**Kick-off memo: stacked incubating orbital shaker**

Cell-culture labs are short of floor space. They want three incubating orbital shakers in one stack, each with its own speed and temperature. This is a premium product, and we expect to sell 200 stacks a year.

**Place**
- The stack, over everything that stands out from it, fits 1,250 mm wide, 1,000 mm deep and 2,000 mm high.
- The highest loading surface is no more than 1,500 mm above the floor.
- Four people must be able to lift one cabinet: 100 kg at most.
- It stands at 10 degrees of tilt and meets IEC 61010-1.
- Supply is 230 V through an IEC C14 inlet on each cabinet. All three run from one 16 A circuit.

**Work**
- Existing protocols fix the orbit at 25 mm diameter, the same at every point of the platform.
- Speed is 30 to 350 rpm in every position of the stack, with 15 kg of ware.
- Temperature is 30 to 50 °C in a room at 20 °C.
- Trays measure at least 750 x 400 mm, with 300 mm of headroom. They take our flask clamps, which need M4 threads on a 28.28 mm grid. One tray also holds loose flasks of 85 to 131 mm diameter.
- Supply two trays a stack. The lowest cabinet ships without one.

**Handling**
- Flasks are loaded from above, so a tray draws out at least 350 mm. It comes off without tools.
- The door and its fastenings need less than 50 N, a full tray less than 80 N.
- Nobody can open the door on a moving platform.

**Life and cleaning**
- A broken 1 litre flask must not reach the drive, and the liquid must drain away.
- Surfaces are wiped with water and 70% ethanol.
- The machine runs day and night. Drive bearings last 20,000 h.
- The drive can be serviced without unstacking.

## Design

**What the brief means in numbers**

At 350 rpm on a 12.5 mm radius the platform feels 36.7² x 0.0125 = 16.8 m/s², or 1.7 g. I leave a margin and design for 400 rpm and 19 kg, which gives 21.9 m/s², or 2.2 g. The tray weighs about 4.6 kg, so the tray fixings must hold 23.6 x 21.9 = 520 N in every horizontal direction.

**Three cabinets and a stand**

1. *Three like cabinets, not one tall body.* One body would save two roofs, but four people could not lift it. Each cabinet is 1,070 mm wide, 725 mm deep without its door, and 530 mm high. On a 130 mm stand the top tray's surface lies at 130 + 2 x 530 + 139 = 1,329 mm.

2. *A frame inside carries the stack.* Four 20 x 20 x 2 tubes with two top rails and two diagonals are welded to the base pan. Two loaded cabinets above put about 2,450 N on 4 x 137 mm², or 4.5 MPa, against 235 MPa at yield. That is easy, and the diagonals are there against sway. Fatigue of the welds under the tables' pull has to be worked out. The walls of shell and rear cover carry none of this, so they are 1.2 mm aluminium sheet. Liner, basin cover and baffle are aluminium too, which saves 28 kg a cabinet against steel. The drive plate stays in steel, because aluminium would bend three times as far under the cranks. Pins 10 mm across locate each cabinet, and M6 bolts hold it at the back.

**Moving the platform in a circle**

3. *Three cranks, not crossed slides.* Slides would also keep the table from turning, but their long tracks would lie open to spills. A crank needs only a round shaft seal. One crank is driven, and two idlers of the same 12.5 mm throw guide the table. The idlers' hubs hang on rubber mounts. The aluminium table grows by 0.56 m x 30 K x 0.0236 mm/m K = 0.4 mm. A drive plate that stays cool doesn't follow, and the mounts take that up.

4. *A fixed counterweight for half the load.* An adjustable one would need setting at each change of ware. The fixed one gives 300 kg·mm, which balances 24 kg at 12.5 mm. At 350 rpm that leaves about 90 N with 15 kg of ware, 160 N with an empty tray and 240 N with a bare table. An accelerometer on the control board stops the drive if a cabinet shakes. Its limit has to be found by trial.

5. *The weight is joggled up 28 mm.* A flat plate would swing 24 mm below the hub's bearings. Its 403 N would then make a couple of 9.7 Nm, or 690 N on each of two main bearings 14 mm apart. The joggle brings it level with the hub and leaves 9 mm to the table.

6. *Belt and flat motor.* A 90 W, 2,600 rpm motor only 27 mm high stands beside the crank. Pulleys of 150 and 25 mm gear it down nearly six to one. The motor slides 8 mm each way to tension the belt and is clamped from above.

**Keeping liquid out of the drive**

7. *A basin round a raised well.* The floor falls 1 degree to a drain at the back. A coaming surrounds the drive, and a skirted cover closes it on a seal. Outside the coaming lie 0.246 m² at a mean depth of about 11 mm, so the basin holds 2.7 litres. The shaft seals sit above the cover.

**Getting at the flasks**

8. *A door that folds down.* A side-hinged leaf would swing 1,070 mm into the aisle. This one reaches about 450 mm out and carries the drawn-out tray on acetal rails. A 200 N gas strut acts on a lever of 48 mm when shut, 80 mm part way and 66 mm when open, so it pushes toward shut with 9.6 to 16 Nm. An unhooked latch stops at 20 degrees on a second rivet in its bracket, which is enough to clear the door's stud. Friction of about 3 Nmm at its pin keeps it there while the door shuts, against 1.4 Nmm from its weight.

9. *The tray locks without tools.* Its rear flange seats on two cones. Two sprung front stops wedge its front edge at about 6 degrees. That holds itself while friction is above tan 6° = 0.11. Whether wet acetal stays above that, and whether the stops bear 520 N at every turn, has to be worked out and tested. One release bar lowers both stops. Flared guides take in a tray that stands up to 15 mm off line, which covers the table's 12.5 mm if the tray lies midway between the door's fences. They leave it 14.5 mm each way, so at worst it is 27 mm off and catches. The drive must park the table on the middle line, which isn't in the model yet.

10. *A lock on the door.* A bistable solenoid bolt enters a hole in the left door stay, and it can only find the hole with the door shut. It stays in without current and is withdrawn only once the braked drive has stopped. A knob behind the corner post frees it by hand.

**Heat**

11. *Fans and a 750 W heater behind a baffle.* The chamber has about 2.6 m² of surface. At an assumed 4 W/m²K, a rise of 30 K takes about 310 W. The rest is for warming up and fresh air. Foam 20 mm thick covers sides, top and back, and the door has two panes. A separate cut-out opens at 85 °C.

**Making 600 cabinets a year**

- *Sheet parts* are laser-cut or punched, then bent. This asks for one bend radius a thickness and holes clear of bends. Shell and rear cover are painted 5052, and the rest of the housing is painted DC01. Liner, basin cover and baffle are bare 5052, and the liner is TIG-welded. The chamber's other sheets are 304, but for tray and table.
- *Frame and stand* are sawn, welded and painted. Pivot seats and rail threads are cut after welding.
- *Cranks* are turned in 303, with the pin cut in offset jaws. Housings and hubs are turned in 6061, with each bearing seat cut in one chucking.
- *Table* is 6 mm 6061, drilled. *Tray* is 4 mm 5052, because its flange is bent.
- *Door skin* is moulded in ABS with a 4 mm wall and 1 degree of draft. The bow, ribs and handle brow don't suit folded sheet. The tool is large for 600 a year.
- *Keymat and latches* are pressed in silicone and EPDM.
- *Bought:* 6204 bearings, seals, motor, belt, fans, heater, strut, lock, toughened panes, supply and relay.

**Order of assembly**

1. Weld the stand and fit its feet.
2. Weld pan, channels and frame.
3. Weld the liner, fit heater, probe and baffle, add the foam and lower it in. Put on the shell.
4. Build the drive on the bench and pass it in through the door opening. Fit cover, then counterweight.
5. Fit stops, guides, cones and hubs to the table and set it on the crank pins. Slide in the tray in the upper two cabinets.
6. Build and hang the door. Fit strut and lock through the corner bays.
7. Fit electrics, posts and latches.
8. Stack and bolt the cabinets, close their backs and fit the top cover. Its rear bolts also hold the two wall ties, which are then screwed to the wall from the front.

**Check against the brief**

| Target | Verdict |
|---|---|
| 1,250 x 1,000 x 2,000 mm | Met with doors shut: about 1,233 with the latches swung out to their stops, 949 from brow to wall, 1,783 to the top of the wall ties. Without the stops, latches that stand straight out would take about 1,470 |
| Loading surface 1,500 mm | Met: 1,329 mm |
| Cabinet 100 kg | To be weighed: I budgeted 90 kg, and 310 kg for the stack. With shell, rear cover, basin cover, baffle and welded liner in steel, a cabinet would come to 124 kg. In aluminium these parts weigh 14.5 kg instead of 42.5 kg, so the estimate is 124 - 42.5 + 14.5 = 96 kg, and 327 kg for the stack. The 4 kg to spare must also cover the wiring |
| 10 degrees of tilt | Met on paper with trays in: from the cabinets' mid-height, 925 x tan 10° = 163 mm, and the feet stand 337 mm from the middle. That leaves 174 mm for doors and drives, which sit forward of it. Trays out: to be tested |
| IEC 61010-1 | To be tested |
| C14, one 16 A circuit | Met: 3 x 900 W / 230 V = 11.7 A |
| 25 mm orbit | Met at the driven crank: 2 x 12.5 mm. How far the rubber mounts let other points stray: to be tested |
| 30 to 350 rpm everywhere | Missed at the top, which I limit to 250 rpm because of sway until the wall ties are tested. These two angles of 5 mm steel hold the top rails to the wall both backward and sideways, since the table's pull goes round. With three bare tables pulling in step they take 240 x (0.24 + 0.77 + 1.30) / 1.73 = 320 N. That load and the sway left at 350 rpm have to be tested, and the lab needs a sound wall, which the buyer hasn't confirmed yet. Elsewhere to be tested |
| 30 to 50 °C | To be tested. I aim at 25 to 60 °C, and there is no cooler |
| Tray, headroom, grid | Met: 850 x 470 mm, 361 mm under the door opening, M4 on 28.28 mm. Two are supplied, none for the lowest cabinet |
| Loose flasks | To be tested between the rods; faster runs need clamps. The speed where that starts has to be found, and the buyer asked if it will do |
| Travel 350 mm, no tools | Met: 412 mm, about 400 if the table stops at the front of its orbit |
| Door and latches 50 N | To be tested; estimates are 26 and 37 N |
| Full tray 80 N | To be tested: with rods, 22.4 kg x 9.81 x 0.3 = 66 N |
| No access while moving | To be tested |
| 1 litre spill | Volume met: 2.7 litres, drained by pulling the hose's plug. Tightness of the seals: to be tested |
| Water, ethanol | To be tested on paint, seals, the aluminium liner and the ABS of door and pull, which alcohol can crack |
| Bearings 20,000 h | To be tested; the estimate is 27,000 h at 400 rpm and 19 kg. For running day and night, the heat of motor and belt under the basin cover is to be tested too |
| Service in the stack | Met for the drive's way out: the 660 x 462 mm drive plate passes the 680 x 478 well and the 920 x 375 opening. The motor's leads end behind the rear cover, which must slide back 160 mm to come off. The wall ties leave only 80 mm, so they are first unscrewed from the wall and the stack is drawn forward. At 327 kg on rubber pads it needs castors or skids for that, which the model lacks |
| Premium cost | Not costed |

Three gaps round the table are tight: the guides' flares pass the fences of the shut door at about 5 mm, the screw heads behind the cones pass the baffle at 5.7 mm, and the front stops pass the sill at 5.8 mm.

design.py (build123d, millimetres) builds the pieces and their assembly, and ends with product, the parts list, where each made piece names the folder of its shop programs. Its other words: bodies: what moves as one, the first standing still; joins: how the copies of a body hold; order: each copy with the way it comes from, and how far; show: about six seconds of the product at work; bends: pressed aside as the other moves; limbs: a latch, tab or flap that bends as part of its piece; carries: the load of its use; yearly: how many are made in a year; spec: the ratings, loads, sizes and flows of such a product. Part 1 of 3:

FILE: design.py
"""Triple-stack incubator shaker: three like cabinets on a low stand."""
from math import acos, atan2, cos, degrees, dist, radians, sin, tan

from build123d import *


# Cabinet; its origin is the middle of its lower front edge
HALF, DEPTH, HEIGHT = 535, 725, 530
SKIN, PAN, LINER = 1.2, 1.5, 1  # sheet thicknesses
SIDE, FACE, BACK = HALF - SKIN, SKIN + PAN, DEPTH - SKIN
PAN_TOP, SIDE_END, COVER_FROM = 83, 590, 565
POST_FRONT, POST_SIDE, BAY = 27, 78, 56  # a post covers the bay of strut, lock and door switch
SCREW_Z = [HEIGHT / 2 + 161 * k for k in (-1.5, -0.5, 0.5, 1.5)]
POST_SCREWS = [(66, z) for z in SCREW_Z]
COVER_SCREWS = [(577, z) for z in SCREW_Z] + [(705, 15), (705, HEIGHT - 15)]
PILOT, CLEAR = 2.8, 4  # holes for the 3.5 tapping screws
SINK_D = 13.5  # countersink for ISO 10642 M6
NOTCH_Y, NOTCH_W, NOTCH_H, CHANNEL = (160, 521), 75, 27, 3
PORTS = [(153, 166, 17), (151, 131, 14)]  # y, z, diameter
VENT_SLOT, VENT_PITCH, VENT_Y, VENT_COLUMNS = (14, 4.5), (19, 7.8), 657, 6
VENTS = [(459, 11), (127, 15)]  # middle height, rows
SWITCH_AT, SWITCH_CUT = (616, 276), (11, 30)
INLET_AT, INLET_CUT = (400, 70), (27.5, 31.5)  # IEC 60320 C14 with fuse drawer
PIN_X, PIN_Y, TOMMY_Z = 518, 35, 17
BOLT_Y = DEPTH - PIN_Y
UPRIGHTS = [(s * 508, y) for s in (-1, 1) for y in (100, 578)]  # they carry the cabinets above
UPRIGHT_SECTION = {"type": "box", "w": 20, "h": 20, "wall": 2, "r": 3}
TOP_RAIL, TOP_RAIL_X, TOP_RAIL_Y = (30, 10), 513, (FACE, DEPTH - 10)
UPRIGHT_H, FRAME_X = HEIGHT - SKIN - TOP_RAIL[1] - PAN, TOP_RAIL_X - TOP_RAIL[0] / 2
BRACE, BRACE_ENDS = (20, 3), [(UPRIGHTS[0][1], 505), (UPRIGHTS[1][1], 45)]

# Stand and top cover
STAND, TUBE, TUBE_WALL, LEG_X = 130, 50, 3, 472
FOOT_D, FOOT_H, FOOT_PAD, LEG_PLATE = 80, 9, 3, 16
LEG_FROM = FOOT_H + 8 + LEG_PLATE
LEG_H = STAND - TUBE - LEG_FROM
TUBE_SECTION = {"type": "box", "w": TUBE, "h": TUBE, "wall": TUBE_WALL, "r": 4.5}
STAND_HOLE_X, STAND_HOLE_Z, STAND_HOLE_D = 430, -5, 16
RAIL_HOLES = [(s * (DEPTH / 2 - PIN_Y), HALF - PIN_X - TUBE / 2) for s in (-1, 1)]
BATTEN_W, BATTEN_H, LID_SCREW_Y, LID_SCREW_Z = 25, 12, (50, 560), 5
BATTEN_PIN = PIN_X - HALF + LINER + BATTEN_W / 2
TIE_W, TIE_T, TIE_H, TIE_X, TIE_END = 120, 5, 50, HALF - 60, DEPTH + 80  # the gap to the wall leaves room for the mains plugs
TIERS = [STAND + k * HEIGHT for k in range(3)]
TOP = STAND + 3 * HEIGHT

# Chamber
ROOM, CEILING, WALL, FOAM, FOAM_FROM = 465, 505, 625, 20, 55
FLOOR, FALL = 40, 1  # the floor's underside at the back wall, and its fall to there in degrees
ON_FLOOR = Pos(0, WALL, FLOOR) * Rot(-FALL, 0, 0)
WELL, WELL_Y, COAMING_T, COAMING_TOP = (680, 478), 289, 3, 57
COVER_Z, COVER_LAP, SKIRT, SEAL_T = 61, 10, 7, 1
MOUTH, MOUTH_Z = 460, (125, 500)
LINER_SCREWS = [(s * 479, z) for s in (-1, 1) for z in (260, 460)]
HARNESS_AT, HARNESS_D = (-478, 100), 15  # it passes the harness's plugs
GASKET_W, GASKET_H = 12, 9
GASKET_SECTION = {"type": "box", "w": GASKET_W, "h": GASKET_H, "wall": 1.2, "r": 4.4}  # a sponge bulb, squeezed 20%
BAFFLE_Y, BAFFLE_HALF, BAFFLE_Z = 545, 458, (128, 498)
BAFFLE_STUDS = [(s * 449, z) for s in (-1, 1) for z in (170, 450)]
GRILLE_SLOT, GRILLE_PITCH, FAN_X, FAN_Z, EYE_D = (34, 5), (38, 8.5), 198, 464, 54
GRILLES = [(0, 172, 18, 8), (-FAN_X, FAN_Z, 7, 6), (FAN_X, FAN_Z, 7, 6)]  # x, z, columns, rows
FAN_SCREWS = [(s * FAN_X + x, FAN_Z) for s in (-1, 1) for x in (-145, 145)]
HEATER_X, HEATER_Z, CUTOUT_AT, FAN_LEAD_AT = 310, 300, (310, 350), (0, 410)
AIR_AT, AIR_D = (-360, 350), 14  # the fans draw fresh air in here, and it leaves by the side ports
PORT_FROM, AIR_FROM = ROOM - 3, WALL - 5
DRAIN_AT, DRAIN_D, DRAIN_R, DRAIN_DROP, DRAIN_L = (-400, -22), 10, 15, 20, 45  # from the foot of the back wall
HOSE, HOSE_FROM = (13.5, 9.5, 112), DRAIN_L - 15
ON_DRAIN = ON_FLOOR * Pos(DRAIN_AT)
OUTLET = (ON_DRAIN * Pos(0, DEPTH - WALL - DRAIN_AT[1], -DRAIN_DROP)).position
DRAIN_FLANGE = (40, DRAIN_D + 0.1, 3)

# Orbital drive
THROW, AXIS_Y, MOTOR_X, TAKE_UP = 12.5, 283, 206.5, 8  # the belt is stretched 1%, and the motor slides 8 each way
CRANKS = [(0, AXIS_Y), (-280, 105), (280, 105)]
PLATE_Z, PLATE_T = NOTCH_H + CHANNEL, 6
PLATE_BOLT_X, PLATE_BOLT_Y = 215, -16
PLATE_BOLTS = [(s * PLATE_BOLT_X, y + PLATE_BOLT_Y) for s in (-1, 1) for y in NOTCH_Y]
MOTOR_D, MOTOR_H, MOTOR_PLATE = 90, 27, (100, 130, 4)
SLIDE_SCREWS = [(x, y) for x in (-25, 25) for y in (-56, 56)]
BORE, RACE, RING_W = 20, 47, 14  # bearing 6204, sealed
CLIP_D, CLIP_T, CLIP_GROOVE = 49.5, 1.75, 1.85  # circlip DIN 472, 47
HOUSING_H, HOUSING_D, FLANGE_D, FLANGE_H, LIP, LIP_D, HOUSING_PCD = 35, 58, 84, 10, 3, 40, 71
RACE_TOP, BASIN_HOLE = LIP + 2 * RING_W, HOUSING_D + 6
SHAFT_SEAL, MOUNT_D, MOUNT_H = 5, 20, 10  # the idlers' hubs hang on rubber mounts, which take up the table's growth with heat
DECK = PLATE_Z + PLATE_T
NECK_Z = DECK + HOUSING_H
WEB_Z, IDLER_WEB, WEB_D, SHOULDER_D = (NECK_Z + 2, NECK_Z + 12), 8, 56, 26
WEIGHT_T, WEIGHT_R, WEIGHT_ARC, WEIGHT_NOSE = 8, 195, 105, (-34, 18)
JOGGLE_X, JOGGLE_RISE, JOGGLE_ANGLE = 42, 28, 35  # the weight swings level with the hub's bearings
WEIGHT_SCREWS = [(14, -14), (14, 14)]
HUB_Z = WEB_Z[1] + WEIGHT_T + 2
END_TAP, WASHER_T = 18, 2  # M8 in the ends of the cranks
TAIL_D, TAIL_Z, SET_Z, FLAT_TO = 16, 3.5, 8, 13
BELT_Z, BELT_W, BELT_T = 19, 10, 1.5
PULLEY_D, CROWN, PINION_D, MOTOR_SHAFT, MOTOR_PCD = 150, 0.4, 25, 10, 60

# Table and tray, about the table's middle
TABLE_Z, TABLE, TABLE_T, TABLE_EYE = HUB_Z + HOUSING_H, (840, 450), 6, 44
GLIDE, GLIDE_X = (25, 440, 1), (-370, -120, 120, 370)
BED = TABLE_T + GLIDE[2]
TRAY_Z, TRAY, TRAY_T, GRID = TABLE_Z + BED, (850, 470), 4, 28.28
GUIDE_T, GUIDE_PLAY, GUIDE_H, FLARE_Y, FLARE_L, FLARE = 3, 1, 30, 200, 42, 20
CONE_X, CONE_Z, CONE_D, CONE_SEAT, CONE_TAPER, CONE_L, CONE_TAP = 300, 25, 13, 3, 0.25, 17, 10
GUIDE_SCREWS = [(405, y) for y in (-150, 150)]
CONE_SCREWS = [(x, 212) for x in (-25, 25)]
STOP_X, STOP_W, STOP_PIVOT, STOP_T = 183, 15, (-175, -10), 20  # the front stops are sprung hooks
HOOK_H, HOOK_LEAN, HOOK_SPARE, HOOK_OPEN = 4, 13, 2.5, 10  # the face wedges at 6 degrees and locks itself; degrees to each stop
BAR, BAR_AT, STOP_BLOCK = 12, (-249, -5), (20, 46, 20)
BLOCK_X = STOP_X - (STOP_W + 1 + STOP_BLOCK[0]) / 2
BLOCK_SCREWS = [(0, y) for y in (-15, 15)]
SPRING_Y, SPRING_D, SPRING_WIRE, SPRING_L, SPRING_SEAT = -145, 11, 1.2, 20, 4
HANDLE, HANDLE_Y, HANDLE_SLOT = (140, 70, 2.5), -235, (100, 22)
HANDLE_SCREWS = [(i * GRID, -7.5 * GRID) for i in (-2, 2)]
TRAY_HOLES = [(i * GRID, (j + 0.5) * GRID) for j in range(-8, 8) for i in range(-14, 15)]
ROD_D, ROD_H, ROD_TAP, ROD_TOMMY, SLEEVE, SLEEVE_Z = 8, 150, 10, 16, (12, 7.5, 142), 4
RED_RODS = [(-12, -5), (-12, -3), (-8, -8), (-7, -7), (-6, -8), (-8, -1), (-7, -2), (-7, 0), (-2, -6), (-2, -3), (-5, 5), (-1, -5),
            (-3, 2), (1, -7), (-2, 1), (-1, 3), (3, -7), (2, -2), (3, 0), (4, -1), (2, 5), (3, 4), (7, -5), (8, -5), (5, 5), (8, -4),
            (9, -5), (8, 1), (8, 3), (12, -8), (10, 0), (11, -3)]  # column and row of the grid
BARE_RODS = [(-11, -4), (-12, 2), (-9, -1), (-6, 0), (-3, -5), (-6, 4), (-1, 2), (4, -8), (3, -3), (7, 2)]
ROD_HOLES = [(i * GRID, (j + 0.5) * GRID) for i, j in RED_RODS + BARE_RODS]

# Door
BOW_R, DOOR_FRONT, DOOR_BACK, DOOR_Z = 2500, -86, -6, (84, 528.5)
DOOR_WALL, DRAFT = 4, 1
RIM = DOOR_BACK - PAN
BROW_Z, BROW_OUT, NOSE_R = 443, 75, 14
BROW_RISE, PULL, PULL_OUT = 4, (150, 22), 25  # finger recess under the brow
UNDER_BROW = Plane((0, DOOR_FRONT - PULL_OUT, BROW_Z + BROW_RISE * PULL_OUT / BROW_OUT), x_dir=(1, 0, 0), z_dir=(0, -BROW_RISE, -BROW_OUT))
WINDOW, WINDOW_Z, PANE_T, PANE_LAP = 372, (166, 440), 4, 10
INNER_PANE, INNER_Z, INNER_BED, OUTER_BED = (774, 316, PANE_T), 306, 1.5, 3
RIB_PITCH, RIB_COUNT, RIB_H, RIB_END = 13.5, 20, 2.2, 510
STRIP_W, STRIP_T, STRIP_H, BLIND_W, BLIND_Z = 23, 3, 355, 390, (417, 439)
DOOR_SCREWS = [(s * 519, z) for s in (-1, 1) for z in (120, 270, 420)]
RAIL_X, FENCE_X, FENCE_H, RAIL_Z, RAIL_W, RAIL_SCREW_Z = 402, 447, 12, (150, 440), 15, (190, 420)
RAIL_SCREWS = [(s * x, z) for x in (RAIL_X, FENCE_X) for s in (-1, 1) for z in RAIL_SCREW_Z]
BUFFERS = [(s * 521, 510) for s in (-1, 1)]  # they set the gasket's squeeze

# Door pivot, stay and strut
PIVOT, PIVOT_D, EYE_R, STAY_T, STAY_X, CHEEK_X = (-21, 97), 8, 9, 4, 490.5, 497
STAY_R, STOP_R, STOP_ANGLE, SWING, SLOT_PLAY = 94, 80, -52, 90, 0.5
LOCK_ANGLE, LOCK_TRAVEL, LOCK_THREAD, LOCK_D, LOCK_L, BOLT_D = 58, 7, 14, 25, 20, 8
STRUT_TOP, STRUT_X, BUSH_D, SENSOR_AT = (20, 440), 507.5, 10, (-497, 490)
RAIL_H = TRAY_Z - PIVOT[1] - DOOR_BACK + PIVOT[0]


def polar(r, angle, about=(0, 0)):
    return (about[0] + r * cos(radians(angle)), about[1] + r * sin(radians(angle)))


STOP_PIN, LOCK_AT = polar(STOP_R, STOP_ANGLE, PIVOT), polar(STOP_R, LOCK_ANGLE, PIVOT)
NUT_Z = polar(STOP_R, STOP_ANGLE + SWING, PIVOT)[1]
TRAY_TRAVEL = AXIS_Y - TRAY[1] / 2 - PIVOT[0] + RAIL_Z[1] - PIVOT[1]

# Keypad, in the plane of its seat
PAD_TILT, PAD, PAD_T, RECESS, LEDGE_Z = 30, (336, 60), 2, 169, 474.5
SEAT = Plane((0, -74, 500.5), x_dir=(1, 0, 0), z_dir=(0, -cos(radians(PAD_TILT)), sin(radians(PAD_TILT))))
PAD_PILOT, PAD_SCREWS = 1.8, [(x, v) for x in (-161, 0, 161) for v in (-26.5, 26.5)]
KEY_D, ROUND_KEYS, ARROW_KEYS = 15, [(-100, 0), (77, 10), (77, -10), (127, 0)], [(102, 9), (102, -9)]
LAMPS = [(-125, 11), (-125, 0), (-125, -11), (-58, -13), (-27, -13), (18, -13)]
DISPLAYS, DISPLAY = [(-51, 7), (21, 7)], (37.6, 19, 8)
PAD_BOARD, PAD_GAP, BOARD_T = (290, 40), 7, 1.6
DOME_D, DOME_T, DOME_RISE, TAPE_D, TAPE_T = 12, 0.08, 0.3, 17, 0.05  # a snap dome of 2.6 N is taped down under each key
PLUNGER_TIP, PLUNGER_ROOT, PLUNGER_GAP = 3, 9, 0.3
KEYS, PLUNGER_Z = ROUND_KEYS + ARROW_KEYS, DOME_RISE + DOME_T + TAPE_T + PLUNGER_GAP - PAD_GAP
PAD_POSTS, PAD_PLUG = [(-112, -15.5), (-15, 12), (89.5, 0), (138, -15.5)], (56, -15)

# Latches
LATCH_AT, KEEPER_AT, LATCH_T, LATCH_ROOT, STRETCH = (547, 100, 471), (-25, 458), 11, 22, 3
KEEPER_D, KEEPER_TOMMY, LATCH_EYE, LATCH_HOLE = 12, 2.5, 16, 4.2
REACH = dist(LATCH_AT[1:], KEEPER_AT)
LATCH_SWING = [(14, 13), (13, 0), (14, 12)]  # left and right, from the lowest cabinet up
LATCH_OUT = 20  # a second rivet in the bracket stops the latch here, within the stack's width
LATCH_CLEAR = 9  # an unhooked latch swings freely down to here; nearer in, it has to be stretched over the keeper's head
LATCH_STOP = polar(LATCH_T / 2 + 2, LATCH_OUT + 90, polar(16, LATCH_OUT))

# Electrics on the rear panel
PANEL_Y, PANEL_HALF, PANEL_H = 657, FRAME_X - PAN / 2, HEIGHT - 3
PANEL_WINDOWS = [(-360, 205, 160, 390), (360, 205, 160, 390), (0, 437, 100, 104)]  # x, z, width, height
SUPPLY_AT, RELAY_AT, BOARD_AT, COVER_EARTH_AT = (-130, 300), (170, 300), (-100, 140), (340, 70)
EARTH_AT, BOND_AT = (230, 70), (190, 70)  # the incoming earth has a stud to itself
LINER_EARTH_AT, SHELL_EARTH_AT = (400, 220), (400, 685)
LEAD_Y, LEAD_Z, DOOR_LEAD_AT, LEAD_OFF = 100, (45, 62), (-465, 150), 4  # cable clips
SUPPLY_EARS, RELAY_EARS, BOARD, BOARD_GAP = 172, 47.6, (120, 90), 8
BOARD_POSTS = [(x * (BOARD[0] / 2 - 5), y * (BOARD[1] / 2 - 5)) for x in (-1, 1) for y in (-1, 1)]
PLUGS = {"supply": (-53, 27), "fans": (-53, 14), "relay": (-53, 3), "lock": (-53, -14),
         "probe": (53, 27), "motor": (53, 11), "switch": (53, -3), "door": (53, -18)}
PANEL_SCREWS = [(x + s * span / 2, z) for (x, z), span in ((SUPPLY_AT, SUPPLY_EARS), (RELAY_AT, RELAY_EARS)) for s in (-1, 1)]

CUT, BOTH, UP = Mode.SUBTRACT, (-1, 1), (Align.CENTER, Align.CENTER, Align.MIN)


# Features; each works on the piece that is being built

def across(axis, at):
    """A sketch plane square to an axis: X gives (y, z), Y gives (x, z), Z gives (x, y)."""
    return {"X": Plane.YZ.offset(at), "Y": Plane.XZ.offset(-at), "Z": Plane.XY.offset(at)}[axis]


def prism(sketch, axis, span, mode=Mode.ADD):
    faces = [across(axis, span[0]) * f for f in sketch.faces()]
    extrude(faces, span[1] - span[0], dir=[int(axis == a) for a in "XYZ"], mode=mode)


def block(xs, ys, zs, mode=Mode.ADD):
    with Locations(tuple(sum(v) / 2 for v in (xs, ys, zs))):
        Box(*(abs(b - a) for a, b in (xs, ys, zs)), mode=mode)


def rounds(d, points, axis, span, mode=Mode.ADD):
    with BuildSketch(mode=Mode.PRIVATE) as s, Locations(*points):
        Circle(d / 2)
    prism(s.sketch, axis, span, mode)


def holes(d, points, axis, span=(-1000, 1000)):
    rounds(d, points, axis, span, CUT)


def sunk(places, d=6.6, head=SINK_D):
    with Locations(*places):
        CounterSinkHole(d / 2, head / 2, counter_sink_angle=90, depth=12)


def bent(path, t, axis, span):
    """Sheet of thickness t whose middle follows path."""
    with BuildLine(mode=Mode.PRIVATE) as line:
        FilletPolyline(*path, radius=1.5 * t if t < 3 else 2 * t)
    with BuildSketch(mode=Mode.PRIVATE) as s:
        for side in (Side.LEFT, Side.RIGHT):
            make_face(line.wire().offset_2d(t / 2, side=side).edges())
    prism(s.sketch, axis, span)


def turned(profile, at=(0, 0)):
    """A round body from (radius, z) points."""
    with BuildSketch(Plane.XZ.shift_origin((at[0], 0, 0)), mode=Mode.PRIVATE) as s:
        Polygon(*profile, align=None)
    revolve(Plane.XZ.shift_origin((at[0], 0, 0)) * s.sketch_local.face(), Axis((*at, 0), (0, 0, 1)))


def slots(size, pitch, fields):
    with BuildSketch(mode=Mode.PRIVATE) as s:
        for u, v, columns, rows in fields:
            with Locations((u, v)), GridLocations(*pitch, columns, rows):
                Rectangle(*size)
    return s.sketch


def arc_slot(r, start, sweep, width):
    """A slot about the door's pivot, cut from the sketch."""
    SlotArc(Edge.make_circle(r, Plane(PIVOT), min(start, start + sweep), max(start, start + sweep)), width, mode=CUT)


def outline(size, grow=0, r=0, at=(0, 0)):
    """A rectangle with corners of radius r, grown all round."""
    with BuildSketch(mode=Mode.PRIVATE) as s, Locations(at):
        RectangleRounded(size[0] + 2 * grow, size[1] + 2 * grow, r + grow)
    return s.sketch


def nut_gates():
    """The nuts of the stop pins pass here when the door is hung."""
    for s in BOTH:
        block((s * (STAY_X - 8.5), s * STAY_X), (0, 5), (NUT_Z - 8, NUT_Z + 8), CUT)


def mirrored(points):
    return [(s * x, y) for s in BOTH for x, y in points]


def bolt_circle(d, at=(0, 0)):
    return [polar(d / 2, a, at) for a in (90, 210, 330)]


# Stand

def hollow(section, z=0):
    w, h, wall, r = (section[k] for k in ("w", "h", "wall", "r"))
    with BuildSketch(mode=Mode.PRIVATE) as s, Locations((0, z)):
        RectangleRounded(w, h, r)
        RectangleRounded(w - 2 * wall, h - 2 * wall, r - wall, mode=CUT)
    return s.sketch


def mitred(section, length, width):
    """A length along X whose long side looks to -Y."""
    with BuildSketch(mode=Mode.PRIVATE) as plan:
        Trapezoid(length + 2, width + 2, 45)
    prism(section, "X", (-length / 2, length / 2))
    prism(plan.sketch, "Z", (-width, width), Mode.INTERSECT)


def make_long_rail():
    with BuildPart() as p:
        mitred(hollow(TUBE_SECTION), 2 * HALF, TUBE)
        holes(STAND_HOLE_D, mirrored([(STAND_HOLE_X, STAND_HOLE_Z)]), "Y", (-TUBE, 0))
    return p.part


def make_side_rail():
    with BuildPart() as p:
        mitred(hollow(TUBE_SECTION), DEPTH, TUBE)
        holes(6.6, RAIL_HOLES, "Z", (0, TUBE))
    return p.part


def make_tube(section, length):
    with BuildPart() as p:
        prism(hollow(section), "Z", (0, length))
    return p.part


def make_leg_plate():
    with BuildPart() as p:
        with BuildSketch():
            RectangleRounded(TUBE, TUBE, TUBE_SECTION["r"])
            Circle(8, mode=CUT)  # M16
        extrude(amount=LEG_PLATE)
    return p.part


def make_top_cover():
    with BuildPart() as p:
        t, z = LINER, BATTEN_H + LINER / 2
        bent([(t / 2 - HALF, 0.5), (t / 2 - HALF, z), (HALF - t / 2, z), (HALF - t / 2, 0.5)], t, "Y", (3, DEPTH - 3))
        bent([(t / 2, 0.5), (t / 2, z), (DEPTH - t / 2, z), (DEPTH - t / 2, 0.5)], t, "X", (3 - HALF, HALF - 3))
        holes(10.5, mirrored([(PIN_X, PIN_Y)]), "Z")
        holes(6.6, mirrored([(PIN_X, BOLT_Y)]), "Z")
        holes(CLEAR, [(y, LID_SCREW_Z) for y in LID_SCREW_Y], "X")
    return p.part


def make_batten(side):
    """Stiffens the top cover and takes its screws."""
    with BuildPart() as p:
        with BuildSketch(mode=Mode.PRIVATE) as s, Locations((0, BATTEN_H / 2)):
            RectangleRounded(BATTEN_W, BATTEN_H, 1.5)
        prism(s.sketch, "Y", (5, DEPTH - 5))
        holes(10.5, [(side * BATTEN_PIN, PIN_Y)], "Z")
        holes(6.6, [(side * BATTEN_PIN, BOLT_Y)], "Z")
        holes(PILOT, [(y, LID_SCREW_Z) for y in LID_SCREW_Y], "X")
    return p.part


def make_wall_tie():
    """Holds a top rail to the wall, backward and sideways; its two bolt holes let it fit either side."""
    with BuildPart() as p:
        t = TIE_T / 2
        bent([(BOLT_Y - 15, t), (TIE_END - t, t), (TIE_END - t, TIE_H)], TIE_T, "X", (-TIE_W / 2, TIE_W / 2))
        holes(6.6, mirrored([(PIN_X - TIE_X, BOLT_Y)]), "Z")
        holes(9, mirrored([(40, TIE_H - 15)]), "Y")  # for screws that suit the wall
    return p.part


def stud(d, pitch, length):
    """A threaded end below z = 0, with its chamfer and relief."""
    root, relief = round(d / 2 - 0.7 * pitch, 1), max(1, round(1.5 * pitch, 1))
    return [(0, -length), (root, -length), (d / 2, d / 2 - root - length), (d / 2, -relief), (root, -relief), (root, 0)]


STACK_PIN = [*stud(6, 1, 8), (5, 0), (5, 21), (2.5, 26), (0, 26)]


def make_stack_pin():
    with BuildPart() as p:
        turned(STACK_PIN)
        holes(3, [(0, TOMMY_Z)], "Y")  # for a tommy bar
    return p.part


# Housing

def make_pan():
    with BuildPart() as p:
        x, z = SIDE - PAN / 2, PAN / 2
        bent([(-x, PAN_TOP), (-x, z), (x, z), (x, PAN_TOP)], PAN, "Y", (FACE + 4, BACK - 4))
        bent([(FACE + z, 25), (FACE + z, z), (BACK - z, z), (BACK - z, 25)], PAN, "X", (-ROOM, ROOM))
        block((-HALF, HALF), (SIDE_END, DEPTH), (40, HEIGHT), CUT)
        for s in BOTH:
            for y in NOTCH_Y:
                block((s * (HALF - 50), s * HALF), (y - NOTCH_W / 2, y + NOTCH_W / 2), (-1, NOTCH_H), CUT)
            block((s * (HALF - 10), s * HALF), (0, BAY), (20, HEIGHT), CUT)
        block((OUTLET.X - 10, OUTLET.X + 10), (DEPTH - 10, DEPTH), (9, HEIGHT), CUT)  # for the drain
        holes(PILOT, [q for q in POST_SCREWS + COVER_SCREWS if q[1] < PAN_TOP], "X")
        with BuildSketch(mode=Mode.PRIVATE) as s, Locations((-PIN_X, PIN_Y)):
            SlotCenterToCenter(6, 10.5)  # slot and wide holes take a welded frame's scatter
        prism(s.sketch, "Z", (0, PAN), CUT)
        holes(10.5, [(PIN_X, PIN_Y)], "Z")
        holes(11, mirrored([(PIN_X, BOLT_Y)]), "Z")
    return p.part


def make_channel():
    """Carries the drive and takes a lifting bar."""
    with BuildPart() as p:
        y, z, x = (NOTCH_W + CHANNEL) / 2, NOTCH_H + CHANNEL / 2, SIDE - 2 * PAN - 0.3
        bent([(-y, PAN), (-y, z), (y, z), (y, PAN)], CHANNEL, "X", (-x, x))
        holes(8.7, mirrored([(PLATE_BOLT_X, PLATE_BOLT_Y)]), "Z")
    return p.part


TOP_RAIL_TAPS = [(PIN_X - TOP_RAIL_X, y) for y in (PIN_Y, BOLT_Y)]


def make_top_rail():
    """Head of a welded side frame: the cabinet above is pinned and bolted to it."""
    with BuildPart() as p:
        block((-TOP_RAIL[0] / 2, TOP_RAIL[0] / 2), TOP_RAIL_Y, (-TOP_RAIL[1] / 2, TOP_RAIL[1] / 2))
        holes(6, TOP_RAIL_TAPS, "Z")
    return p.part


def make_front_frame():
    with BuildPart() as p:
        with BuildSketch(across("Y", FACE)):
            Rectangle(2 * (HALF - 3), HEIGHT, align=(Align.CENTER, Align.MIN))
            with Locations((0, sum(MOUTH_Z) / 2)):
                RectangleRounded(2 * MOUTH, MOUTH_Z[1] - MOUTH_Z[0], 6, mode=CUT)
        extrude(amount=PAN)
        for s in BOTH:
            block((s * (STAY_X - 3), s * (CHEEK_X + 2.2)), (0, 5), (PIVOT[1] - EYE_R - 2, PIVOT[1] + STAY_R + 1), CUT)
        nut_gates()
        holes(CLEAR, LINER_SCREWS, "Y")
        holes(HARNESS_D, [HARNESS_AT], "Y")
        holes(8.2, [SENSOR_AT], "Y")
    return p.part


def make_cheek():
    """Carries the door's pivot, its stop, the strut and the lock."""
    y, z = PIVOT
    with BuildPart() as p:
        with BuildSketch(across("X", -STAY_T / 2)):
            Polygon((FACE, PAN), (80, PAN), (80, 160), (40, 220), (40, 470), (FACE, 470), (FACE, z + EYE_R), (y, z + EYE_R),
                    (y, z - EYE_R), (FACE, z - EYE_R), align=None)
            with Locations(PIVOT):
                Circle(EYE_R)
                Circle(BUSH_D / 2, mode=CUT)
            arc_slot(STOP_R, STOP_ANGLE - 1, SWING + 1 - degrees(SLOT_PLAY / STOP_R), PIVOT_D + 2 * SLOT_PLAY)  # its end stops the open door
        extrude(amount=STAY_T)
        holes(LOCK_THREAD, [LOCK_AT], "X")
        holes(6.2, [STRUT_TOP], "X")
    return p.part


def make_panel():
    """Braces the frame across its back and carries the electrics."""
    with BuildPart() as p:
        y, x = PANEL_Y + PAN / 2, PANEL_HALF
        bent([(y + 30, 1.5 * PAN), (y, 1.5 * PAN), (y, PANEL_H)], PAN, "X", (4 - x, x - 4))
        bent([(-x, y + 20), (-x, y), (x, y), (x, y + 20)], PAN, "Z", (7, PANEL_H))
        for u, v, *size in PANEL_WINDOWS:
            prism(outline(size, r=10, at=(u, v)), "Y", (PANEL_Y, PANEL_Y + PAN), CUT)
        holes(PILOT, PANEL_SCREWS, "Y")
        holes(4.2, [(BOARD_AT[0] + u, BOARD_AT[1] + v) for u, v in BOARD_POSTS], "Y")
        holes(4, [EARTH_AT, BOND_AT], "Y")
    return p.part


def make_shell():
    with BuildPart() as p:
        x, z, low = SIDE - SKIN / 2, HEIGHT - SKIN / 2, PAN_TOP + 0.5
        bent([(-x, low), (-x, z), (x, z), (x, low)], SKIN, "Y", (FACE, BACK - 4))
        bent([(SIDE_END, z), (BACK - SKIN / 2, z), (BACK - SKIN / 2, HEIGHT - 20)], SKIN, "X", (4 - SIDE, SIDE - 4))
        block((-HALF, HALF), (SIDE_END, DEPTH), (0, HEIGHT - 26), CUT)
        block((-HALF, HALF), (0, BAY), (0, HEIGHT - 15), CUT)
        latch = [(q.Y, q.Z) for q in (latch_plane(1).from_local_coords((u, 0, 0)) for u in (-14, 14))]
        holes(PILOT, [q for q in POST_SCREWS + COVER_SCREWS if q[1] > PAN_TOP] + latch, "X")
        for y, z, d in PORTS:
            holes(d, [(y, z)], "X", (0, HALF))
        holes(6.6, mirrored([(PIN_X, PIN_Y)]), "Z")
        holes(9, mirrored([(PIN_X, BOLT_Y)]), "Z")
        holes(4, [SHELL_EARTH_AT], "Z")
    return p.part


def make_post():
    with BuildPart() as p:
        t = SKIN / 2
        bent([(-POST_FRONT, t), (-t, t), (-t, POST_SIDE)], SKIN, "Z", (0.5 - HEIGHT / 2, HEIGHT / 2 - 0.5))
        holes(CLEAR, [(y, z - HEIGHT / 2) for y, z in POST_SCREWS], "X")
    return p.part


def make_rear_cover():
    with BuildPart() as p:
        x, y = HALF - SKIN / 2, DEPTH - SKIN / 2
        bent([(-x, COVER_FROM), (-x, y), (x, y), (x, COVER_FROM)], SKIN, "Z", (0.5, HEIGHT - 0.5))
        prism(slots(VENT_SLOT, VENT_PITCH, [(VENT_Y, z, VENT_COLUMNS, rows) for z, rows in VENTS]), "X", (-HALF, HALF), CUT)
        holes(CLEAR, COVER_SCREWS, "X")
        prism(slots(SWITCH_CUT, (1, 1), [(*SWITCH_AT, 1, 1)]), "X", (0, HALF), CUT)
        prism(slots(INLET_CUT, (1, 1), [(*INLET_AT, 1, 1)]), "Y", (0, DEPTH), CUT)
        holes(16, [(OUTLET.X, OUTLET.Z)], "Y")
        holes(AIR_D, [AIR_AT], "Y")
        holes(4, [COVER_EARTH_AT], "Y")
    return p.part


# Chamber

WALL_PORTS = [(12.5, mirrored([(HEATER_X, HEATER_Z)])), (8.5, [(0, FAN_Z)]), (4.5, [CUTOUT_AT]), (10, [FAN_LEAD_AT]), (4, [LINER_EARTH_AT]),
              (AIR_D, [AIR_AT])]
WELL_R = 1.5 * COAMING_T


def make_basin():
    """Front lip, floor and back wall of the chamber."""
    with BuildPart() as p:
        t = LINER / 2
        floor = [(y, FLOOR + t / cos(radians(FALL)) + (WALL - y) * tan(radians(FALL))) for y in (FACE + t, WALL + t)]
        bent([(FACE + t, MOUTH_Z[0]), *floor, (WALL + t, CEILING - 0.6)], LINER, "X", (-ROOM, ROOM))
        with BuildSketch(Plane(ON_FLOOR)):
            add(outline(WELL, COAMING_T + 0.1, WELL_R, (0, WELL_Y - WALL)))
            with Locations(DRAIN_AT):
                Circle(DRAIN_D / 2 - 1)
        extrude(amount=LINER, mode=CUT)
        for d, points in [*WALL_PORTS, (4, BAFFLE_STUDS)]:
            holes(d, points, "Y", (WALL, DEPTH))
    return p.part


def make_coaming():
    """Half of the rim round the drive; it stands on the channels and carries the floor."""
    with BuildPart() as p:
        x, y = ((v + COAMING_T) / 2 for v in WELL)
        bent([(0, -y), (x, -y), (x, y), (0, y)], COAMING_T, "Z", (PLATE_Z, COAMING_TOP))
    return p.part


def make_basin_cover():
    """Sheds spills into the basin, and comes off for work on the drive."""
    with BuildPart() as p:
        x, y, z = WELL[0] / 2 + COVER_LAP, WELL[1] / 2 + COVER_LAP, PAN / 2
        bent([(-x, -SKIRT), (-x, z), (x, z), (x, -SKIRT)], PAN, "Y", (WELL_Y - y + 4, WELL_Y + y - 4))
        bent([(WELL_Y - y, -SKIRT), (WELL_Y - y, z), (WELL_Y + y, z), (WELL_Y + y, -SKIRT)], PAN, "X", (4 - x, x - 4))
        holes(BASIN_HOLE, CRANKS, "Z")
        holes(7, PLATE_BOLTS, "Z")
    return p.part


def make_hood():
    """Side walls and ceiling of the chamber; it stands on the channels."""
    with BuildPart() as p:
        t = LINER / 2
        x, y, z = ROOM + t, FACE + t, CEILING + t
        bent([(-x, PLATE_Z), (-x, z), (x, z), (x, PLATE_Z)], LINER, "Y", (FACE + 3, WALL + LINER))
        bent([(y, z + 20), (y, z), (50, z)], LINER, "X", (2 - ROOM, ROOM - 2))
        for s in BOTH:
            bent([(s * (ROOM + 22), y), (s * x, y), (s * x, 50)], LINER, "Z", (PLATE_Z, CEILING - 2))
        nut_gates()
        holes(PILOT, LINER_SCREWS, "Y")
        holes(HARNESS_D, [HARNESS_AT], "Y")
        for y, z, d in PORTS:
            holes(d, [(y, z)], "X", (0, HALF))
    return p.part


def make_drain():
    with BuildPart() as p:
        with BuildLine(Plane.YZ):
            FilletPolyline((0, 0), (0, -DRAIN_DROP), (DRAIN_L, -DRAIN_DROP), radius=DRAIN_R)
        with BuildSketch():
            Circle(DRAIN_D / 2)
            Circle(DRAIN_D / 2 - 1, mode=CUT)
        sweep()
    return p.part


def make_baffle():
    with BuildPart() as p:
        t, x = LINER / 2, BAFFLE_HALF
        half = [(x - 20, BAFFLE_Y + t), (x - 20, WALL - t), (x, WALL - t)]
        bent([(-x, y) for x, y in half[::-1]] + half, LINER, "Z", BAFFLE_Z)
        prism(slots(GRILLE_SLOT, GRILLE_PITCH, GRILLES), "Y", (0, DEPTH), CUT)
        holes(EYE_D, [(0, FAN_Z)], "Y")
        holes(CLEAR, FAN_SCREWS, "Y")
        holes(5, BAFFLE_STUDS, "Y")
    return p.part


def make_side_foam():
    with BuildPart() as p:
        block((-FOAM / 2, FOAM / 2), (30, WALL + LINER + FOAM), (FOAM_FROM, CEILING))
        block((-FOAM, FOAM), (0, 70), (0, 160), CUT)  # room for the nut of the door's stop pin
        for y, z, d in PORTS:
            holes(d + 1, [(y, z)], "X")
    return p.part


def make_top_foam():
    with BuildPart() as p:
        block((-ROOM - FOAM, ROOM + FOAM), (10, WALL + LINER + FOAM), (0, FOAM))
    return p.part


def make_back_foam():
    with BuildPart() as p:
        block((-ROOM, ROOM), (0, FOAM), (FOAM_FROM, CEILING))
        for d, points in WALL_PORTS:
            holes(d + 30, points, "Y")
    return p.part


def port_tube(d, length):
    """Outside, bore and length of a silicone tube that sits tight in holes of diameter d."""
    return d + 0.5, d - 3.5, length


GAS_PORT, PROBE_PORT = (port_tube(d, HALF - PORT_FROM) for _, _, d in PORTS)
AIR_INLET = port_tube(AIR_D, DEPTH + 2 - AIR_FROM)


def make_gasket(length):
    """Hollow silicone profile with mitred ends."""
    with BuildPart() as p:
        mitred(hollow(GASKET_SECTION, GASKET_H / 2), length + 2 * GASKET_W, GASKET_W)
    return p.part


# Drive

def make_drive_plate():
    half = [(330, 58), (330, 200), (290, 360), (245, 520), (185, 520), (130, 360)]
    with BuildPart() as p:
        with BuildSketch() as s:
            Polygon(*half, *[(-x, y) for x, y in half[::-1]], align=None)
            fillet(s.vertices(), 15)
            with Locations((MOTOR_X, AXIS_Y)):
                SlotCenterToCenter(2 * TAKE_UP, MOTOR_D + 2, mode=CUT)
                with Locations(*SLIDE_SCREWS):
                    SlotCenterToCenter(2 * TAKE_UP, 5.5, mode=CUT)
        extrude(amount=PLATE_T)
        holes(LIP_D, CRANKS, "Z")
        holes(6.6, PLATE_BOLTS, "Z")
        sunk([facing((*q, 0), "-Z") for at in CRANKS for q in bolt_circle(HOUSING_PCD, at)])
    return p.part


MOTOR_SINK = 11.3  # countersink for ISO 10642 M5


def make_motor_plate():
    """Slides under the drive plate to tension the belt, and is clamped from above."""
    with BuildPart() as p:
        prism(outline(MOTOR_PLATE, r=8), "Z", (0, MOTOR_PLATE[2]))
        holes(34, [(0, 0)], "Z")
        holes(5, SLIDE_SCREWS, "Z")
        sunk([facing((*q, 0), "-Z") for q in bolt_circle(MOTOR_PCD)], 5.5, MOTOR_SINK)
    return p.part


HOUSING_OUT = [(HOUSING_D / 2 - 1, HOUSING_H), (HOUSING_D / 2, HOUSING_H - 1), (HOUSING_D / 2, FLANGE_H), (FLANGE_D / 2, FLANGE_H), (FLANGE_D / 2, 0)]
RACE_SEAT = RACE - 0.03
HOUSING_IN = [(RACE / 2 + 0.5, 0), (RACE_SEAT / 2, 0.5), (RACE_SEAT / 2, 2 * RING_W), (LIP_D / 2, 2 * RING_W), (LIP_D / 2, HOUSING_H)]
HUB_IN = [(RACE / 2 + 0.5, HOUSING_H), (RACE_SEAT / 2, HOUSING_H - 0.5), (RACE_SEAT / 2, LIP), (LIP_D / 2, LIP), (LIP_D / 2, 0)]


def make_housing():
    """Holds two 6204 bearings between its lip and the drive plate, under a shaft seal."""
    with BuildPart() as p:
        turned(HOUSING_OUT + HOUSING_IN)
        holes(6, bolt_circle(HOUSING_PCD), "Z")
    return p.part


def make_hub():
    """Hangs mouth down under the table, and holds two 6204 bearings between its lip and a circlip."""
    with BuildPart() as p:
        turned(HOUSING_OUT + HUB_IN[::-1])
        holes(CLIP_D, [(0, 0)], "Z", (RACE_TOP, RACE_TOP + CLIP_GROOVE))
        holes(6, bolt_circle(HOUSING_PCD), "Z")
    return p.part


JOURNAL, CRANK_PIN = BORE + 0.01, BORE - 0.02  # k5 and g6: the table lifts off the pins, and the end screws clamp it


def journal(d, shoulder, way):
    """Shoulder and seat for two bearings, as (radius, z) away from the web."""
    r, g = d / 2, 2 * RING_W - 0.5
    return [(x, shoulder + way * z) for x, z in [(SHOULDER_D / 2, 0), (r, 0), (r, g - 0.5), (r - 0.5, g)]]


def web_top(driven):
    return WEB_Z[1] if driven else WEB_Z[0] + IDLER_WEB


def crank_profile(driven):
    seat = journal(JOURNAL, DECK + 2 * RING_W, -1)
    tail = [(TAIL_D / 2 - 0.01, seat[-1][1]), (TAIL_D / 2 - 0.01, TAIL_Z + 0.5), (TAIL_D / 2 - 0.5, TAIL_Z)] if driven else []
    return [(WEB_D / 2, web_top(driven)), (WEB_D / 2, WEB_Z[0]), (SHOULDER_D / 2, WEB_Z[0]), *seat, *tail]


def pin_profile(driven):
    return [(SHOULDER_D / 2, web_top(driven)), *journal(CRANK_PIN, TABLE_Z - RACE_TOP - (0 if driven else MOUNT_H), 1)]


def make_crank(driven):
    with BuildPart() as p:
        for profile, at in ((crank_profile(driven), (0, 0)), (pin_profile(driven), (-THROW, 0))):
            turned([(0, profile[0][1]), *profile, (0, profile[-1][1])], at)
        top, bottom = pin_profile(driven)[-1][1], crank_profile(driven)[-1][1]
        holes(8, [(-THROW, 0)], "Z", (top - END_TAP, top))
        if driven:
            holes(6, WEIGHT_SCREWS, "Z", WEB_Z)
            block((TAIL_D / 2 - 1, TAIL_D), (-TAIL_D, TAIL_D), (0, FLAT_TO), CUT)  # flat for the set screw
        else:
            holes(8, [(0, 0)], "Z", (bottom, bottom + END_TAP))
    return p.part


def make_weight():
    (x, y), z, half = WEIGHT_NOSE, WEIGHT_T / 2, polar(WEIGHT_R, WEIGHT_ARC / 2)[1]
    crest, root = JOGGLE_X + JOGGLE_RISE / tan(radians(JOGGLE_ANGLE)), JOGGLE_X - 5.5 * WEIGHT_T
    with BuildPart() as p:
        bent([(x, z), (JOGGLE_X, z), (crest, z + JOGGLE_RISE), (WEIGHT_R, z + JOGGLE_RISE)], WEIGHT_T, "Y", (-half, half))
        with BuildSketch():
            with BuildLine():
                rim = CenterArc((0, 0), WEIGHT_R, -WEIGHT_ARC / 2, WEIGHT_ARC)
                Polyline(rim @ 1, (root, half), (x, y), (x, -y), (root, -half), rim @ 0)
            make_face()
        extrude(amount=JOGGLE_RISE + WEIGHT_T, mode=Mode.INTERSECT)
        holes(SHOULDER_D + 0.3, [(-THROW, 0)], "Z")
        sunk([(*q, WEIGHT_T) for q in WEIGHT_SCREWS])
    return p.part


PULLEY = [(17.5, TAIL_Z), (18, TAIL_Z + 0.5), (18, BELT_Z - 6.5), (PULLEY_D / 2 - CROWN, BELT_Z - 6.5), (PULLEY_D / 2, BELT_Z - 2),
          (PULLEY_D / 2, BELT_Z + 2), (PULLEY_D / 2 - CROWN, BELT_Z + 6.5), (SHOULDER_D / 2, BELT_Z + 6.5), (SHOULDER_D / 2, DECK)]
PINION = [(15, TAIL_Z), (15.5, TAIL_Z + 0.5), (15.5, BELT_Z - 6), (PINION_D / 2, BELT_Z - 6), (PINION_D / 2, BELT_Z + 6),
          (15.5, BELT_Z + 6), (15.5, BELT_Z + 7.5)]


def make_pulley(profile, bore, screw):
    with BuildPart() as p:
        turned([(bore / 2, TAIL_Z), *profile, (bore / 2, profile[-1][1])])
        holes(screw, [(0, SET_Z)], "X", (0, 20))
    return p.part


# Table and tray

GUIDE_HOLES = mirrored(GUIDE_SCREWS + [(CONE_X + x, y) for x, y in CONE_SCREWS])
BLOCK_HOLES = mirrored([(BLOCK_X, STOP_PIVOT[0] + y) for _, y in BLOCK_SCREWS])
SPRING_HOLES = mirrored([(STOP_X, SPRING_Y)])
HUBS = [(x, y - AXIS_Y) for x, y in CRANKS]


def make_table():
    with BuildPart() as p:
        with BuildSketch():
            RectangleRounded(*TABLE, 10)
        extrude(amount=TABLE_T)
        holes(TABLE_EYE, HUBS, "Z")
        holes(5, GUIDE_HOLES + BLOCK_HOLES, "Z")
        holes(4, SPRING_HOLES, "Z")
        sunk([(*q, TABLE_T) for at in HUBS for q in bolt_circle(HOUSING_PCD, at)])
    return p.part


def make_guide():
    with BuildPart() as p:
        x = TRAY[0] / 2 + GUIDE_PLAY + GUIDE_T / 2
        tip = polar(FLARE_L, 90 - FLARE, (x, FLARE_Y))
        bent([(x - 34, -GUIDE_T / 2), (x, -GUIDE_T / 2), (x, GUIDE_H)], GUIDE_T, "Y", (10 - FLARE_Y, FLARE_Y - 10))
        bent([(tip[0], -tip[1]), (x, -FLARE_Y), (x, FLARE_Y), tip], GUIDE_T, "Z", (TABLE_T, GUIDE_H))
        holes(5.5, GUIDE_SCREWS, "Z")
    return p.part


CONE_Y = TRAY[1] / 2 + CONE_SEAT
CONE = [(0, 0), (CONE_D / 2 + CONE_TAPER * (CONE_SEAT - 1), 0), *[(CONE_D / 2 + CONE_TAPER * (CONE_SEAT - z), z) for z in (1, CONE_L)], (0, CONE_L)]


def make_cone():
    """The tray's flange seats on its taper."""
    with BuildPart() as p:
        turned(CONE)
        holes(5, [(0, 0)], "Z", (0, CONE_TAP))
    return p.part


def make_rear_stop():
    with BuildPart() as p:
        y = CONE_Y + GUIDE_T / 2
        bent([(y - 60, -GUIDE_T / 2), (y, -GUIDE_T / 2), (y, BED + CONE_Z + 10)], GUIDE_T, "X", (-40, 40))
        holes(5.5, CONE_SCREWS, "Z")
        holes(6, [(0, BED + CONE_Z)], "Y")  # the cone is set to the tray
    return p.part


def make_turned(profile):
    with BuildPart() as p:
        turned(profile)
    return p.part


def pressed_down(angle):
    """The front stops turned about their pivot, nose down."""
    return Pos(0, *STOP_PIVOT) * Rot(angle, 0, 0) * Pos(0, -STOP_PIVOT[0], -STOP_PIVOT[1])


def make_front_stop():
    """The tray rides over its ramp; then it springs up and wedges the tray on to the cones and down."""
    heel, toe = (tuple((pressed_down(-a) * Pos(0, STOP_PIVOT[0] + y, 0)).position)[1:] for a, y in ((HOOK_OPEN, 18), (-HOOK_SPARE, -47)))
    edge, top = -TRAY[1] / 2, BED + TRAY_T
    root, nose = ((edge + h * tan(radians(HOOK_LEAN)), top + h) for h in (toe[1] - top - 1, HOOK_H))
    tail, seat = SPRING_Y + 9, SPRING_SEAT - SPRING_L
    with BuildPart() as p:
        with BuildSketch(across("X", -STOP_W / 2)):
            Polygon(heel, (STOP_PIVOT[0], -2), toe, root, nose, (nose[0] - 6, nose[1]), (edge - 26, 2), (edge - 26, -12), (edge - 21, -STOP_T),
                    (STOP_PIVOT[0], -STOP_T), (heel[0], seat - 10), (tail, seat - 10), (tail, seat), (SPRING_Y - 8, seat), align=None)
            with Locations((BAR_AT[0], BAR_AT[1] + 0.1)):
                Rectangle(BAR + 0.2, BAR + 0.2, mode=CUT)
        extrude(amount=STOP_W)
        holes(8.1, [STOP_PIVOT], "X")
        holes(5.5, [(0, BAR_AT[0])], "Z", (-STOP_T, BAR_AT[1]))
        holes(SPRING_D + 0.5, [(0, SPRING_Y)], "Z", (-SPRING_L, seat))
    return p.part


BAR_HALF = STOP_X + STOP_W / 2


def make_release_bar():
    """Pressed down, it lowers both front stops."""
    with BuildPart() as p:
        prism(outline((BAR, BAR), r=1.5), "X", (-BAR_HALF, BAR_HALF))
        holes(5, mirrored([(STOP_X, 0)]), "Z")
    return p.part


def make_stop_block():
    """Carries a front stop's pivot."""
    with BuildPart() as p:
        Box(*STOP_BLOCK)
        holes(6, [(0, 0)], "X")
        holes(5.5, BLOCK_SCREWS, "Z")
    return p.part

def make_tray():
    with BuildPart() as p:
        y, t = TRAY[1] / 2, TRAY_T / 2
        bent([(-y, t), (y - t, t), (y - t, CONE_Z + 13)], TRAY_T, "X", (-TRAY[0] / 2, TRAY[0] / 2))
        holes(CONE_D, mirrored([(CONE_X, CONE_Z)]), "Y")
        holes(4, TRAY_HOLES, "Z")  # M4, for flask clamps and rods
    return p.part


def make_handle():
    with BuildPart() as p:
        with BuildSketch(), Locations((0, HANDLE_Y)):
            RectangleRounded(*HANDLE[:2], 10)
            with Locations((0, -HANDLE_SLOT[1] / 2 - 1)):
                SlotOverall(*HANDLE_SLOT, mode=CUT)
        extrude(amount=HANDLE[2])
        holes(4.5, HANDLE_SCREWS, "Z")
    return p.part


ROD = [(0, 0), (ROD_D / 2, 0), (ROD_D / 2, ROD_H - 1), (ROD_D / 2 - 1, ROD_H), (0, ROD_H)]


def make_rod():
    with BuildPart() as p:
        turned(ROD)
        holes(4, [(0, 0)], "Z", (0, ROD_TAP))  # for its M4 stud
        holes(2.5, [(0, ROD_TOMMY)], "Y")  # for a tommy bar
    return p.part


def make_ring(outside, bore, height):
    with BuildPart() as p:
        Cylinder(outside / 2, height, align=UP)
        Cylinder(bore / 2, height, align=UP, mode=CUT)
    return p.part



BOW_AXIS = Axis((0, DOOR_FRONT + BOW_R, 0), (0, 0, 1))


def bowed(sketch, half=HALF + 40):
    """A section (distance in front of the door's face, z) swept along the bow, out to x = half each way."""
    angle = degrees(half / BOW_R)
    start = Plane((0, DOOR_FRONT, 0), x_dir=(0, -1, 0), z_dir=(-1, 0, 0)) * sketch.face()
    return Solid.revolve(start.rotate(BOW_AXIS, -angle), 2 * angle, BOW_AXIS)


def drafted(half, zs, y_from, y_to, draft):
    """A block along Y that reaches to x = half and spans zs at y_from, and shrinks by draft toward y_to."""
    w, h, lean = 2 * half, zs[1] - zs[0], (y_from - y_to) * tan(radians(draft))
    return Solid.make_wedge(w, y_from - y_to, h, lean, lean, w - lean, h - lean, Plane((-half, y_from, zs[1]), x_dir=(1, 0, 0), z_dir=(0, 0, -1)))


def door_form(inset):
    """The door's outside (0) or the room in it (its wall)."""
    with BuildSketch(mode=Mode.PRIVATE) as section:
        Polygon((-130, 60), (0, 60), (0, BROW_Z), (BROW_OUT, BROW_Z + BROW_RISE), (-15, DOOR_Z[1] + 15), (-130, DOOR_Z[1] + 15), align=None)
        fillet(section.vertices().sort_by(Axis.X)[-1], NOSE_R)
        chamfer(section.vertices().sort_by_distance((0, BROW_Z))[0], 2)
        if inset:
            offset(amount=-inset, kind=Kind.INTERSECTION)
    with BuildSketch(mode=Mode.PRIVATE) as ribs:
        z = [WINDOW_Z[0] + 1 + k * RIB_PITCH for k in range(RIB_COUNT + 1)]
        with BuildLine():
            for a, b in zip(z, z[1:]):
                ThreePointArc((0.2 - inset, a), (RIB_H - inset, (a + b) / 2), (0.2 - inset, b))
            Polyline((0.2 - inset, z[-1]), (-inset - 2, z[-1]), (-inset - 2, z[0]), (0.2 - inset, z[0]))
        make_face()
    with BuildPart(mode=Mode.PRIVATE) as cheeks:
        add(bowed(ribs.sketch))
        block((inset - RIB_END, RIB_END - inset), (-200, 0), (0, HEIGHT), Mode.INTERSECT)
        block((20 - WINDOW, WINDOW - 20), (-200, 0), (0, HEIGHT), CUT)
    with BuildPart(mode=Mode.PRIVATE) as p:
        add(bowed(section.sketch))
        add(drafted(HALF - inset, (DOOR_Z[0] + inset, DOOR_Z[1] - inset), RIM, -200, DRAFT), mode=Mode.INTERSECT)
        if not inset:
            fillet([e for e in p.edges() if max(v.Y for v in e.vertices()) < RIM - 1 and abs(e.center().X) > HALF - 5], 3)
        add(cheeks.part)
        add(drafted(RECESS + inset, (LEDGE_Z - inset, 600), -40, -200, -DRAFT).split(SEAT.offset(-inset)), mode=CUT)
    return p.part


def door_openings():
    """Window and keypad opening, which widen to the front."""
    return [drafted(WINDOW - 1, (WINDOW_Z[0] + 1, WINDOW_Z[1] - 1), -30, -93, -DRAFT),
            drafted(PAD_BOARD[0] / 2 + 4, (SEAT.origin.Z - 21, SEAT.origin.Z + 17.5), -50, -95, -DRAFT)]


def door_notches():
    """Room for the pivots."""
    return [Pos(s * (STAY_X - 5), 0, 0) * drafted(19, (DOOR_Z[0] - 5, DOOR_Z[0] + 8), RIM, PIVOT[0] - EYE_R - 1, DRAFT) for s in BOTH]


def pull_slot():
    with BuildPart(mode=Mode.PRIVATE) as p:
        with BuildSketch(across("Z", BROW_Z - 1)), Locations((0, UNDER_BROW.origin.Y)):
            Rectangle(*PULL)
        extrude(amount=10, taper=DRAFT)
    return p.part


def door_room():
    with BuildPart(mode=Mode.PRIVATE) as p:
        add(door_form(DOOR_WALL))
        with Locations(*[facing((x, RIM, z), "-Y") for x, z in DOOR_SCREWS]):
            Cone(3.5, 3.7, 23, align=UP, mode=CUT)  # bosses
        with Locations(*[facing((x, RIM, z), "-Y") for x, z in DOOR_SCREWS]):
            Cone(PILOT / 2 + 0.05, PILOT / 2 - 0.1, 21, align=UP)
    return p.part


def keeper_place(side):
    y, z = KEEPER_AT
    return Location(Plane((side * (HALF - (RIM - y) * tan(radians(DRAFT))), y, z), z_dir=(side * cos(radians(DRAFT)), -sin(radians(DRAFT)), 0)))


def make_door():
    with BuildPart() as p:
        add(door_form(0))
        add([door_room(), *door_openings(), *door_notches(), pull_slot()], mode=CUT)
        with Locations(*[SEAT.location * Pos(q) for q in PAD_SCREWS]):
            Hole(PAD_PILOT / 2, 6)
        with Locations(*[keeper_place(s) for s in BOTH]):
            Hole(3.3, 6)
    return p.part


def make_door_panel():
    with BuildPart() as p:
        with BuildSketch(across("Y", DOOR_BACK)):
            with Locations((0, sum(DOOR_Z) / 2)):
                RectangleRounded(2 * HALF - 1, DOOR_Z[1] - DOOR_Z[0] - 1, 2)
            with Locations((0, INNER_Z)):
                RectangleRounded(INNER_PANE[0] - 2 * PANE_LAP, INNER_PANE[1] - 2 * PANE_LAP, 5, mode=CUT)
        extrude(amount=PAN)
        for s in BOTH:
            block((s * (STAY_X - 2.1), s * (STAY_X + 2.1)), (-20, 0), (0, PIVOT[1] + STAY_R), CUT)
            block((s * (STAY_X - 20), s * (CHEEK_X + 3)), (-20, 0), (0, PIVOT[1] + EYE_R + 2), CUT)
        holes(CLEAR, DOOR_SCREWS + RAIL_SCREWS, "Y")
    return p.part
